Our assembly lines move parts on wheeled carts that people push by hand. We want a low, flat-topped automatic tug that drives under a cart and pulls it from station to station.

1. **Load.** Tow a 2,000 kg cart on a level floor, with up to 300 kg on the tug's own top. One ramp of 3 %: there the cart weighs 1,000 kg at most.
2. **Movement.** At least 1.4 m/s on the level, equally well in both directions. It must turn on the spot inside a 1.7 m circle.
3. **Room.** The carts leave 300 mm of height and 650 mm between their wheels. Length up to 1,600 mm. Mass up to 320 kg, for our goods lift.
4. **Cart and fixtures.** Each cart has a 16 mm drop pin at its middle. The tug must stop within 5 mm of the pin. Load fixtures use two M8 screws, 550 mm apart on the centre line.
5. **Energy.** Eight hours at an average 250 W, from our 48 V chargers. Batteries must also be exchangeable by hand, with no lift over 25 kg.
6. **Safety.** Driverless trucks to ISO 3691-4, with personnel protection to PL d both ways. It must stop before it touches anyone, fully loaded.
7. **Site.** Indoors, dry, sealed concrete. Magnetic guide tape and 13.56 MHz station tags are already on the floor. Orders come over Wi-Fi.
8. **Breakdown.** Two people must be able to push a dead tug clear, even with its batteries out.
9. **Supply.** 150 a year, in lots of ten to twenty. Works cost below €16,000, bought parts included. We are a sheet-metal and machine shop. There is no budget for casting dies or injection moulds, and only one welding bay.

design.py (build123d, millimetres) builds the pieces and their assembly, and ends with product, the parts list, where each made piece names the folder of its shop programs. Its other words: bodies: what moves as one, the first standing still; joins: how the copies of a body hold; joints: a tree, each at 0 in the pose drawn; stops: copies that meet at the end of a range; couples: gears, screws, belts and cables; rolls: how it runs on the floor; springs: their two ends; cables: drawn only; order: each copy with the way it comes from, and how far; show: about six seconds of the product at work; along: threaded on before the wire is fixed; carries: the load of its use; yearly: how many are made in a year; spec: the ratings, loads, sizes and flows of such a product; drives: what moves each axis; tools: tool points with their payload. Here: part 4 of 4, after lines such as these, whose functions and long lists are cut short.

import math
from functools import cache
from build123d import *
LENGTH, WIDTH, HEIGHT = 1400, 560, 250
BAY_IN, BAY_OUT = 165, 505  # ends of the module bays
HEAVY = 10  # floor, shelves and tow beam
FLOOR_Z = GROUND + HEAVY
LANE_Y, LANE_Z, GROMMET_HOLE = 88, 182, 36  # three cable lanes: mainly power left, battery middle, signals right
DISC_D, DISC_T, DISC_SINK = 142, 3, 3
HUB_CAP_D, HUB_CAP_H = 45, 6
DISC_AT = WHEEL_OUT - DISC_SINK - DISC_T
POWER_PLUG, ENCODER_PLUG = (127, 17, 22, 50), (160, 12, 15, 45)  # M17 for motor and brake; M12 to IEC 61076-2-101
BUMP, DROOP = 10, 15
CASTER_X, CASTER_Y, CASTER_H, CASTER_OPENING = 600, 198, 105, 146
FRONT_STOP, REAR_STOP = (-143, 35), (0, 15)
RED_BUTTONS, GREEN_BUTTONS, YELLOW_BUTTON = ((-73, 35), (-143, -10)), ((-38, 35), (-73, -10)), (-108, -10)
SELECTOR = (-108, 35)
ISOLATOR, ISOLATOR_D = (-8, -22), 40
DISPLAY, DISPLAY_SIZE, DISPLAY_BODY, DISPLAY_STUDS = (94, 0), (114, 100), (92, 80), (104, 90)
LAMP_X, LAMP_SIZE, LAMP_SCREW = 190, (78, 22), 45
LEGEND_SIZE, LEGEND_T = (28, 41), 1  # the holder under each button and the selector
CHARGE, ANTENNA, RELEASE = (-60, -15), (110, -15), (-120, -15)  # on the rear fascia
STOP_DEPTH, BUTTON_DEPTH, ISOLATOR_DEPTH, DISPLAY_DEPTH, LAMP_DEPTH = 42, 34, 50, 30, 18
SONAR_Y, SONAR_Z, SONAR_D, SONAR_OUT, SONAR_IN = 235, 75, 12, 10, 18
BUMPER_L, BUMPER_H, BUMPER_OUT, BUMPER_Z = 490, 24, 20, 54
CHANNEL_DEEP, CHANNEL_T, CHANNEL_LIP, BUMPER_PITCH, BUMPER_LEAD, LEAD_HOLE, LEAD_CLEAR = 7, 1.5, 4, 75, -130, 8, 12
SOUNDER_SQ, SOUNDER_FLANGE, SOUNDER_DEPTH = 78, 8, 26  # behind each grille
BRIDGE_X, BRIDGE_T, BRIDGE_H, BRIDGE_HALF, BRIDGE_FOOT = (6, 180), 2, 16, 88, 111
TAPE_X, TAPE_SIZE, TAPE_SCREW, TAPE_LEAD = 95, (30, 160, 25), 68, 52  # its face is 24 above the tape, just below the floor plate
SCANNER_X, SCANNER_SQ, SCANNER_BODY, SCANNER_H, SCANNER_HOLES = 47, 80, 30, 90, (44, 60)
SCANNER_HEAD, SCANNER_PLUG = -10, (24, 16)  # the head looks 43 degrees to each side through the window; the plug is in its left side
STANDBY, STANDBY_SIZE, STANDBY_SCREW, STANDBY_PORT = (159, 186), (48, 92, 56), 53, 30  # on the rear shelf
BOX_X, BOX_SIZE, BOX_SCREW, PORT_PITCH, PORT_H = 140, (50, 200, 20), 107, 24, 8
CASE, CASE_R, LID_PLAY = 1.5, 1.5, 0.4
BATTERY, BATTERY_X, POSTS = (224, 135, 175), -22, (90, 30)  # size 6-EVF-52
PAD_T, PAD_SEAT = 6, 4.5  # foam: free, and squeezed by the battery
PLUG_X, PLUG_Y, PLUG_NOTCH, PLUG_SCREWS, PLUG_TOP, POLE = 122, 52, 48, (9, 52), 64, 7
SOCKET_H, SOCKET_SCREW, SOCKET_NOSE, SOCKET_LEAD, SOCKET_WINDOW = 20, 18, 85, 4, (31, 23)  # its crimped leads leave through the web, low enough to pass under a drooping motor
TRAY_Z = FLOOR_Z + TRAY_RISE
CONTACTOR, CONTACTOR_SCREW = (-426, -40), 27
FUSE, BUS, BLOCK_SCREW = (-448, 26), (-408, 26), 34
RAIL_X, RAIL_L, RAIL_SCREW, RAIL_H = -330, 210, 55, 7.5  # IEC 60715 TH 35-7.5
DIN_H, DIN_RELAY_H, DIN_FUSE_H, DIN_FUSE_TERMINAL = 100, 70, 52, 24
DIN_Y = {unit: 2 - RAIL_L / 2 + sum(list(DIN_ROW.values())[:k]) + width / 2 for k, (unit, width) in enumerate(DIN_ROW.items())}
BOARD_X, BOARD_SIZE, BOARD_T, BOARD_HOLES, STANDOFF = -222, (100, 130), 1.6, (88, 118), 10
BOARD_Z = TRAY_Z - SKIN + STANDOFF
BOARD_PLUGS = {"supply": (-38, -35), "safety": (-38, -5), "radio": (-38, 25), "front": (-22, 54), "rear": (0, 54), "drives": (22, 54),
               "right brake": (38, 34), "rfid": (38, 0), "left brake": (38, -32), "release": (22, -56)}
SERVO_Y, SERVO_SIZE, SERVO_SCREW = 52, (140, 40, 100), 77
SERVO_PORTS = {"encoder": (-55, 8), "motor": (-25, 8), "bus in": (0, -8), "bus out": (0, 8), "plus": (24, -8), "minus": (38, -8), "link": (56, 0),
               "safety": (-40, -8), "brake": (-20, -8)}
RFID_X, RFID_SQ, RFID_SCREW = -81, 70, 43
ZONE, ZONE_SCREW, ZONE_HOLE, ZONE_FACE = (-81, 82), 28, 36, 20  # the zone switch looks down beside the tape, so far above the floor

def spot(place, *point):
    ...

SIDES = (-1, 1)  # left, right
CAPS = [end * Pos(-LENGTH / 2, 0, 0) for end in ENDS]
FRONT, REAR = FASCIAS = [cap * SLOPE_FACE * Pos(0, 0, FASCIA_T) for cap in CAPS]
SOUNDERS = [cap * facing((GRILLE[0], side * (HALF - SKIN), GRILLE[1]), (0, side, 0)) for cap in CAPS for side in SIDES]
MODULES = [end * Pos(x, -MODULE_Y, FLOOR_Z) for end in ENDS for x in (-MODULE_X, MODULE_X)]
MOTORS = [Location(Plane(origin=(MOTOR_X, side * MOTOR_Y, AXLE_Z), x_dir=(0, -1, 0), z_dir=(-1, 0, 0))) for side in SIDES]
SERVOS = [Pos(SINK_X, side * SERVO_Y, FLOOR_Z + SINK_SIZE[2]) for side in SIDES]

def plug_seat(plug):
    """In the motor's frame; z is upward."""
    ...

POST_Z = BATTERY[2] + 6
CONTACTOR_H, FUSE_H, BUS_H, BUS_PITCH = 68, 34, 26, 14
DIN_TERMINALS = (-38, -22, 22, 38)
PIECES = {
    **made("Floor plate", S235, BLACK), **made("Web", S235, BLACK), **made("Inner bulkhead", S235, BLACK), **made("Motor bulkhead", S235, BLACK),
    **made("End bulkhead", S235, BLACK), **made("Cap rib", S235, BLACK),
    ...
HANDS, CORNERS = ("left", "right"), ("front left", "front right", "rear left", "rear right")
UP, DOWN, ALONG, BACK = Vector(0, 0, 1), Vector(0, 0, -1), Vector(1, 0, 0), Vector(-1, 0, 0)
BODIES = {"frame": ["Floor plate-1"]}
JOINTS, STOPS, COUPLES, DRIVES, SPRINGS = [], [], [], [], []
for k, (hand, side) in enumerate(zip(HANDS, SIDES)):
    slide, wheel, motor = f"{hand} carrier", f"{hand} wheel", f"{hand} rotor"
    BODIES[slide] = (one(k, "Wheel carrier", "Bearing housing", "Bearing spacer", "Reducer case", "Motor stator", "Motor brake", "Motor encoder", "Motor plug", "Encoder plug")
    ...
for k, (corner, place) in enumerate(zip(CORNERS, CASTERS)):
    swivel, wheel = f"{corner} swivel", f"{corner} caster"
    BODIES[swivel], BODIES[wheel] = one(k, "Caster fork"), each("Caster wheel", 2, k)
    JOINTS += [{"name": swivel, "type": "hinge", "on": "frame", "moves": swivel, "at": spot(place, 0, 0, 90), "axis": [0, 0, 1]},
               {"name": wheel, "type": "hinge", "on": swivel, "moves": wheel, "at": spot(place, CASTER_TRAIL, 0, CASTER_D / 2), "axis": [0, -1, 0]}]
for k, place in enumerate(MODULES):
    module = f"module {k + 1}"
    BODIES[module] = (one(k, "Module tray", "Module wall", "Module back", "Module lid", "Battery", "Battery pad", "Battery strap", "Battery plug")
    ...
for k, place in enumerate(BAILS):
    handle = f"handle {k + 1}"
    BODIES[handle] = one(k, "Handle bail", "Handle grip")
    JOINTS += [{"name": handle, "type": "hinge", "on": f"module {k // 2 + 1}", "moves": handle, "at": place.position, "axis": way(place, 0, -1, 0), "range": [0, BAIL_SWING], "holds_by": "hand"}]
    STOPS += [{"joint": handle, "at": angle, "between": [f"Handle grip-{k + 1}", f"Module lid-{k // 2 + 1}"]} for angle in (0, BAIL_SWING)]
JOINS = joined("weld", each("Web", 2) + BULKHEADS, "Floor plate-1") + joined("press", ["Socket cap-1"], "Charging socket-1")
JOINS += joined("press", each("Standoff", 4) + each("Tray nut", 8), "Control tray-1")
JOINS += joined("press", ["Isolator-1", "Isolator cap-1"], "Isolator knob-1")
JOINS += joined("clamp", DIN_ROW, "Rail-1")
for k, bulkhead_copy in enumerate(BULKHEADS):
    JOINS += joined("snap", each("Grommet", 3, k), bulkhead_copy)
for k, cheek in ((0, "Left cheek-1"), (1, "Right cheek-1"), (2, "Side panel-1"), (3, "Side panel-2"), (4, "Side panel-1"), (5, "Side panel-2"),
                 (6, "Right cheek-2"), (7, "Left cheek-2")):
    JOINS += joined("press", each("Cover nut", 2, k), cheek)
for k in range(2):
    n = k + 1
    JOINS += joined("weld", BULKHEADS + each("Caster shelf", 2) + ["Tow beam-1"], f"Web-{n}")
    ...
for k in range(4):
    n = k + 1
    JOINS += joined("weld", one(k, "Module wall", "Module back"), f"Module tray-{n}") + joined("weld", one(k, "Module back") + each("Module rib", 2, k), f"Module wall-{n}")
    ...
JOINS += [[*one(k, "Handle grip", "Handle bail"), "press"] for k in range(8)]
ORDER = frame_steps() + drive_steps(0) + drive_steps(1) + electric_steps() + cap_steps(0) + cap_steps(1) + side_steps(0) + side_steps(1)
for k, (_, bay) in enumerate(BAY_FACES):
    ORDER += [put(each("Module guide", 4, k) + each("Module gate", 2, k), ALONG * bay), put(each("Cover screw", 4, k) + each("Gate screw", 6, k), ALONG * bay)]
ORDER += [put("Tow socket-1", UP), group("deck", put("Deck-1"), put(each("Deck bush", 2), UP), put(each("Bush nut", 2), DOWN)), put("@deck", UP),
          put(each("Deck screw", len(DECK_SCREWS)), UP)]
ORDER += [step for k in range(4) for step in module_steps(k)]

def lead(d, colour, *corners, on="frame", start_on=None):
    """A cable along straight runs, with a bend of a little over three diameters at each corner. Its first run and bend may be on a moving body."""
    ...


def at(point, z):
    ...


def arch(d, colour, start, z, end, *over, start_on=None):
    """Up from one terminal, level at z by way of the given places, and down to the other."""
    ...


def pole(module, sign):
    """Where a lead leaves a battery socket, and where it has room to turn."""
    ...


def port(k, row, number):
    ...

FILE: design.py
def on_board(name):
    return Vector(BOARD_X + BOARD_PLUGS[name][0], BOARD_PLUGS[name][1], BOARD_Z + BOARD_T)

def on_rail(unit, number, y=0):
    return Vector(RAIL_X + DIN_TERMINALS[number], DIN_Y[f"{unit}-1"] + y, TRAY_Z + (DIN_RELAY_H if "relay" in unit else DIN_H))


def on_fuse(name, end):
    return Vector(RAIL_X + end * DIN_FUSE_TERMINAL, DIN_Y[f"{name} fuse-1"], TRAY_Z + DIN_FUSE_H)


def on_servo(k, name):
    return spot(SERVOS[k], *SERVO_PORTS[name], SERVO_SIZE[2] + PORT_H)


def on_motor(k, plug):
    return spot(MOTORS[k] * plug_seat(plug), 0, 0, plug[3])


def from_panel(k, place, depth, end):
    bend = spot(FASCIAS[k], *place, -depth - 15)
    return lead(SENSOR, "grey", spot(FASCIAS[k], *place, -depth), bend, at(end, bend.Z), end)


def cap_leads(k, ports):
    """Lamps, ultrasonic sensors, tape sensor and sounders of one end, to these ports of its junction box."""
    cap, level = CAPS[k], 160
    ends = [port(k, *p) for p in ports]
    cables = [from_panel(k, (s * LAMP_X, 0), LAMP_DEPTH, end) for s, end in zip(SIDES, ends)]
    cables += [lead(SENSOR, "grey", *[spot(cap, x, -s * SONAR_Y, z) for x, z in ((SONAR_IN, SONAR_Z), (34, SONAR_Z), (34, level))], at(end, level + 2), end)
               for s, end in zip(SIDES, ends[2:])]
    cables += [lead(SENSOR, "grey", spot(place, 0, 0, -SOUNDER_DEPTH), spot(place, 0, 0, -SOUNDER_DEPTH - 16), spot(place, 0, 0, -SOUNDER_DEPTH - 40) + UP * 10,
                    at(end, level + 10), end) for place, end in zip(SOUNDERS[2 * k:], ends[5:])]
    return cables + [arch(SENSOR, "grey", spot(cap, TAPE_X, TAPE_LEAD, FLOOR_Z + BRIDGE_H + 7), level + 6, ends[4])]


def guard_leads(k, row, x):
    """Scanner and bumper of one end go straight to the safety controller and the edge monitor; they leave their lane at x."""
    cap, z, plug_x, plug_z = CAPS[k], LANE_Z + 5, SCANNER_X + SCANNER_PLUG[0], FLOOR_Z + BRIDGE_H + SCANNER_PLUG[1]
    runs = ((TRUNK, 12, on_rail("Safety controller", row), ((plug_x, -SCANNER_SQ / 2 - 8, plug_z), (plug_x, -72, plug_z), (plug_x, -72, z), (115, -LANE_Y - 4, z))),
            (SENSOR, 26, on_rail("Edge monitor", row), ((-3.5, BUMPER_LEAD, BUMPER_Z), (22, BUMPER_LEAD, BUMPER_Z), (22, BUMPER_LEAD, 128), (100, -LANE_Y - 10, z))))
    return [lead(d, "yellow", *[spot(cap, *p) for p in points], (x + rise, spot(cap, *points[-1]).Y, z), at(end, z + rise), end) for d, rise, end, points in runs]


POWER, PAIR, TRUNK, SENSOR, THIN = 6.5, 4, 6, 3.5, 3  # 10 mm2 single; 2 x 0.75 or 4 x 0.34 mm2; 8 x 0.34 mm2 screened; 4 x 0.25 mm2; 1.5 mm2 single
FORE = -BAY_IN - 14  # where a lane is joined and left
FUSE_IN, FUSE_OUT = (Vector(FUSE[0], FUSE[1] + y, TRAY_Z + FUSE_H) for y in (20, -20))
LINE, LOAD, COIL = (Vector(CONTACTOR[0] + x, CONTACTOR[1] + y, TRAY_Z + CONTACTOR_H) for x, y in ((0, 11), (0, -11), (14, 0)))
FLOOR_RUN = FLOOR_Z + 10
STANDBY_CHARGE, STANDBY_OUT = (spot(CAPS[1], STANDBY[0] - 12, STANDBY[1] + s * STANDBY_PORT, CASTER_H + HEAVY + STANDBY_SIZE[2] + PORT_H) for s in (-1, 1))
RESET_IN, ZONE_IN = on_rail("Safety controller", 1, 16), on_rail("Safety controller", 2, 14)
MINUS = [Vector(BUS[0], BUS[1] + (n - 1.5) * BUS_PITCH, TRAY_Z + BUS_H) for n in range(4)]


def isolator_lead(x, lane, z, end):
    start = spot(FRONT, ISOLATOR[0] + x, ISOLATOR[1] + 8, 4.5 - ISOLATOR_DEPTH)
    return lead(POWER, "red", start, (start.X + z - start.Z, lane, z), (-BAY_OUT + 18, lane, z), at(end, z), end)


def rear_tail(place, x, y):
    """Where a lead leaves the back of a device on the rear fascia, and where it turns."""
    return [spot(REAR, place[0] + x, place[1] + y, -BUTTON_DEPTH - run) for run in (0, 14)]


def rear_lead(d, colour, tail, lane, z, x, end):
    return lead(d, colour, *tail, (BAY_OUT + 40, lane, z), (x, lane, z), at(end, z), end)


# The leads of caps and fascias are cut 250 mm longer than drawn and tied up in loops, so that these come off while plugged in
CABLES = []
for k, place in enumerate(MODULES):
    for sign, colour in ((-1, "black"), (1, "red")):
        start = spot(place, PLUG_X + sign * POLE, PLUG_Y, PLUG_TOP)
        post = spot(place, BATTERY_X - sign * POSTS[0] + 7.5, POSTS[1] + 2.5, CASE + PAD_SEAT + POST_Z)
        CABLES.append(lead(POWER, colour, start, at(start, post.Z), post, on=f"module {k + 1}"))
CABLES += [
    # Battery, main switches and drives
    lead(POWER, "orange", *pole(0, 1), (pole(0, 1)[0].X, -LANE_Y - 9, LANE_Z), (pole(1, -1)[0].X, -LANE_Y - 9, LANE_Z), *pole(1, -1)[::-1]),
    lead(POWER, "orange", pole(1, 1)[0], (pole(1, 1)[0].X, 0, FLOOR_RUN), (270, 0, FLOOR_RUN), (pole(2, -1)[0].X, 0, FLOOR_Z + SOCKET_LEAD), pole(2, -1)[0]),
    lead(POWER, "orange", pole(2, 1)[0], (pole(2, 1)[0].X, 0, FLOOR_Z + SOCKET_LEAD), (pole(2, 1)[0].X, 0, LANE_Z - 8), (-400, 0, LANE_Z - 8),
         at(pole(3, -1)[1], LANE_Z - 8), *pole(3, -1)[::-1]),
    lead(POWER, "red", *pole(3, 1), at(pole(3, 1)[1], 125), at(FUSE_IN, 125), FUSE_IN),
    isolator_lead(-7, 6, LANE_Z - 4, FUSE_OUT),
    isolator_lead(9, -5, LANE_Z + 4, LINE),
    lead(POWER, "black", pole(0, -1)[0], at(pole(0, -1)[1], FLOOR_RUN), (-390, -94, FLOOR_RUN), (-390, -94, 105), at(MINUS[0], 105) + Vector(12, 0, 0), MINUS[0]),
    arch(POWER, "red", LOAD, LANE_Z + 7, on_servo(0, "plus"), (-300, 1 - LANE_Y), (330, 1 - LANE_Y)),
    arch(POWER, "black", MINUS[1], LANE_Z - 7, on_servo(0, "minus"), (-380, -60), (-290, 1 - LANE_Y), (345, 1 - LANE_Y)),
    arch(9, "orange", on_servo(0, "link"), 205, on_servo(1, "link")),
    arch(THIN, "red", LINE + Vector(2, 0, 0), 134, on_rail("Precharge relay", 0)),
    arch(THIN, "red", LOAD + Vector(2, 0, 0), 142, on_rail("Precharge relay", 1)),
    # Charging
    rear_lead(4.5, "red", rear_tail(CHARGE, 2.3, 0), 5, LANE_Z + 6, -240, on_rail("Charge relay", 3)),
    arch(4.5, "red", on_rail("Charge relay", 1), 138, on_fuse("Charge", 1)),
    arch(4.5, "red", on_fuse("Charge", -1), 122, FUSE_OUT + Vector(3, -3, 0), (-400, DIN_Y["Charge fuse-1"])),
    rear_lead(4.5, "black", rear_tail(CHARGE, -2.3, 0), -5, LANE_Z + 6, -385, MINUS[2]),
    rear_lead(PAIR, "blue", rear_tail(CHARGE, 0, 3), 0, LANE_Z + 11, -260, on_rail("Charge relay", 2)),
    from_panel(1, (CHARGE[0], CHARGE[1] - 3), BUTTON_DEPTH, port(1, 0, 5)),
    # 24 V supply
    arch(THIN, "red", LINE + Vector(0, 2, 0), 152, on_fuse("Control", -1)),
    arch(THIN, "red", on_fuse("Control", 1), 172, on_rail("Converter", 1, -8)),
    arch(THIN, "black", MINUS[3], 168, on_rail("Converter", 1, 8), (-390, -60)),
    arch(PAIR, "blue", on_rail("Converter", 3), 169, on_board("supply")),
    arch(PAIR, "blue", on_rail("Converter", 2), 167, on_rail("Safety controller", 2, -15)),
    # Safety circuit
    *guard_leads(0, 0, -490),
    *guard_leads(1, 2, -235),
    arch(PAIR, "yellow", on_rail("Edge monitor", 1), 169, on_rail("Safety controller", 1, 5)),
    arch(TRUNK, "yellow", port(0, 1, 7), LANE_Z - 1, on_rail("Safety controller", 0, 12), (-410, LANE_Y - 4)),
    arch(TRUNK, "yellow", port(1, 1, 0), LANE_Z - 1, on_rail("Safety controller", 3, 16), (-225, LANE_Y - 4)),
    arch(PAIR, "yellow", on_rail("Safety controller", 0, -14), 167, COIL),
    arch(PAIR, "yellow", on_rail("Safety controller", 1, -14), 167, on_rail("Precharge relay", 2)),
    arch(PAIR, "yellow", on_rail("Safety controller", 3, 7), 167, on_board("safety")),
    *[arch(TRUNK, "yellow", on_rail("Safety controller", 3, 6 * side - 9), LANE_Z - 2, on_servo(k, "safety"), (FORE - 40, 8 * side), (310, 8 * side))
      for k, side in enumerate(SIDES)],
    from_panel(0, FRONT_STOP, STOP_DEPTH, port(0, 1, 5)),
    from_panel(1, REAR_STOP, STOP_DEPTH, port(1, 1, 5)),
    lead(SENSOR, "yellow", *[spot(FRONT, *YELLOW_BUTTON, LEGEND_T - BUTTON_DEPTH - run) for run in (0, 12)], (-BAY_OUT - 60, LANE_Y + 8, LANE_Z - 5),
         (-440, LANE_Y + 8, LANE_Z - 5), at(RESET_IN, LANE_Z - 5), RESET_IN),
    lead(SENSOR, "yellow", Vector(*ZONE, FLOOR_Z + 30), Vector(*ZONE, 110), (-135, LANE_Y + 3, LANE_Z - 2), (-270, LANE_Y + 3, LANE_Z - 2), at(ZONE_IN, LANE_Z - 8), ZONE_IN),
    # Brake release
    arch(SENSOR, "grey", port(1, 1, 6), 194, STANDBY_CHARGE),
    lead(PAIR, "blue", *rear_tail(RELEASE, -2.3, 0), at(STANDBY_OUT, 197) + Vector(45, 0, 0), at(STANDBY_OUT, 197), STANDBY_OUT),
    rear_lead(PAIR, "blue", rear_tail(RELEASE, 2.3, 0), -LANE_Y, LANE_Z, FORE - 10, on_board("release")),
    from_panel(1, (RELEASE[0], RELEASE[1] - 3), BUTTON_DEPTH, port(1, 0, 6)),
    # Signals
    arch(PAIR, "grey", on_rail("Radio", 3), 169, on_board("radio")),
    rear_lead(THIN, "black", rear_tail(ANTENNA, 0, 0), LANE_Y + 3, LANE_Z + 12, -260, on_rail("Radio", 2)),
    arch(TRUNK, "purple", port(0, 0, 7), LANE_Z + 7, on_board("front"), (-340, LANE_Y - 4)),
    arch(TRUNK, "purple", port(1, 0, 0), LANE_Z + 7, on_board("rear"), (FORE, LANE_Y - 4)),
    arch(PAIR, "purple", on_board("drives"), LANE_Z - 8, on_servo(1, "bus out"), (FORE, LANE_Y - 1), (330, LANE_Y - 1)),
    arch(PAIR, "purple", on_servo(1, "bus in"), 168, on_servo(0, "bus out")),
    lead(PAIR, "grey", on_board("rfid"), at(on_board("rfid"), 110), (FORE - 18, 0, LANE_Z + 1), (-135, 0, LANE_Z + 1), (RFID_X, 0, 110), (RFID_X, 0, FLOOR_Z + 30)),
    from_panel(0, DISPLAY, DISPLAY_DEPTH, port(0, 0, 1)),
    *[from_panel(0, place, BUTTON_DEPTH - LEGEND_T, port(0, *p))
      for place, p in zip((*RED_BUTTONS, *GREEN_BUTTONS, SELECTOR), ((0, 4), (0, 5), (0, 2), (0, 3), (1, 3)))],
    *cap_leads(0, ((0, 6), (1, 0), (1, 6), (0, 0), (1, 2), (1, 1), (1, 4))),
    *cap_leads(1, ((1, 7), (1, 1), (0, 7), (0, 1), (1, 3), (1, 2), (1, 4))),
]
for k, (hand, side) in enumerate(zip(HANDS, SIDES)):
    lane, z = side * (LANE_Y + 7), LANE_Z - 7
    CABLES += [arch(9, "orange", on_motor(k, POWER_PLUG), 226, on_servo(k, "motor"), start_on=f"{hand} carrier"),
               arch(5, "green", on_motor(k, ENCODER_PLUG), 208, on_servo(k, "encoder"), start_on=f"{hand} carrier"),
               lead(PAIR, "blue", on_servo(k, "brake"), at(on_servo(k, "brake"), z - 9), (355, lane, z - 9), (310, lane, z), (FORE - 5, lane, z),
                    at(on_board(f"{hand} brake"), 130), on_board(f"{hand} brake"))]

product = {
    "name": "Low-profile flat-top AGV",
    "yearly": 150,
    "pieces": PIECES,
    "bodies": BODIES,
    "joins": JOINS,
    "joints": JOINTS,
    "stops": STOPS,
    "couples": COUPLES,
    "drives": DRIVES,
    "springs": SPRINGS,
    "rolls": {"along": [-1, 0, 0], "wheels": [[f"{hand} wheel", f"Tyre-{k + 1}"] for k, hand in enumerate(HANDS)]
              + [[f"{corner} caster", f"Caster wheel-{2 * k + 1}"] for k, corner in enumerate(CORNERS)]},
    "tools": [{"on": "Deck-1", "at": [0, 0, HEIGHT], "payload_kg": 300}],
    "carries": [{"on": ["Deck-1"], "newtons": 3000}],
    # Supply rails
    #   48 V, 40 A rated, 100 A peak: four 12 V 52 Ah batteries in series, main fuse, isolator, contactor, both servo drives; return by the minus bus.
    #     The precharge relay's 47 ohm lie across the contactor for a second before it closes: 1.1 A into the drives' capacitors.
    #   48 V charge, 20 A: from the main fuse by the 25 A charge fuse and the charge relay to the rear socket, and to the minus bus.
    #     Only the charger's pilot pair feeds the relay's coil, so the empty socket is dead.
    #   24 V, 5 A: the converter, fed after the isolator by the 5 A control fuse; supplies the safety controller, by it scanners, zone switch and edge monitor,
    #     and the control board, by it junction boxes, radio and RFID reader; 3.3 A in all.
    #   24 V safe, 1.1 A: the safety controller's outputs; contactor coil (0.17 A), precharge relay (0.04 A) and both brakes (0.42 A each).
    #   24 V standby, 2 Ah: kept full from the rear junction box. The key switch puts it on both brakes, through diodes on the board,
    #     so that the vehicle can be pushed with its batteries out, its controller dead or a stop pressed.
    #   12 V, 0.1 A: a regulator on the control board; the gate driver of the brakes' switches.
    #   3.3 V, 0.5 A: the control board's regulator; controller, CAN and RS-232 transceivers.
    # Safety circuit; it needs neither the control board nor the bus
    #   Scanners: supply, field choice and both OSSD outputs, on a lead each straight to the safety controller.
    #   Bumpers: a lead each to an 8k2 input of the edge monitor, whose two contacts open two inputs of the safety controller.
    #   Stop buttons (two channels), the socket's plug-in switch and the key switch's NC contact: through the junction box and its safety trunk to inputs of their own.
    #   Drives: a trunk each brings a stop signal and two safe-torque-off channels, and returns the encoder's signal, by which the field is picked.
    #   On any input the drives brake into the battery. At rest, or at once if the speed doesn't fall, the controller takes off torque, brake supply and contactor.
    #     It starts again only if the contactor's mirror contact, in the coil's lead, has closed.
    #   Reset: the yellow button, on a lead of its own, puts the safety controller's 24 V on its reset input, which acts when the button is let go.
    #     The controller lights the button while it waits. The board only reads its state.
    #   Speed: the controller trips at 0.5 m/s, unless the zone switch has passed a coded strip within the last 10 m; then at 1.57 m/s. The strips lie beside the tape,
    #     but not within 15 m of a slope of over 1 per cent, so ramps are taken slowly, and a missed strip or a broken lead slows the vehicle.
    #   Stops with cart and deck load, 2580 kg: 0.15 s, then the tyres' grip; no rolling drag; 10 per cent and 0.1 m added. The field reaches 4.9 m beyond the bumper.
    #     From 1.57 m/s with 1090 N: 3.6 m on the level (4.2 m at a friction of 0.5), 4.5 m down 1 per cent.
    #     From 0.5 m/s with the 950 N left at the foot of a 3 per cent ramp: 2.0 m; the field at that speed is 2.5 m.
    #   The 2000 kg rating is for a level floor. Up a 3 per cent ramp the cart may weigh 1000 kg: with the deck load that asks 775 N of the 950 N.
    # Loads and inputs
    #   Motors and encoders: a plugged power lead and encoder lead from each to its servo drive; the drives hang on the board's CAN bus.
    #   Brakes: a pair in the motor's power lead, and on from the drive's brake terminals to a low-side switch on the control board, which measures the coil's current.
    #   Red and green buttons, direction selector, display, lamps, sounders, ultrasonic and tape sensors: a lead each to the junction box of their end, and its bus trunk to the board.
    "cables": CABLES,
    "order": ORDER,
    "show": [{"move": {"roll": 700}, "seconds": 2},
             {"move": {"left carrier": BUMP, "right carrier": BUMP}, "seconds": 0.5},
             {"move": {"left carrier": 0, "right carrier": 0}, "seconds": 0.5},
             {"move": {f"{corner} swivel": 180 for corner in CORNERS}, "seconds": 0.7},
             {"move": {"roll": 0}, "seconds": 1.5},
             {"move": {f"handle {k + 1}": 90 for k in range(8)}, "seconds": 0.6},
             {"move": {"module 1": HEIGHT}, "seconds": 1}],
    "spec": {"grams": 250000, "size": [LENGTH + 2 * BUMPER_OUT, 2 * (DISC_AT + DISC_T + HUB_CAP_H), None], "volts": 48, "watts": 250, "run_hours": 8,
             "loads": [{"on": "Tow socket-1", "newtons": 900, "way": [1, 0, 0], "at": [0, 0, HEIGHT]}]},
}
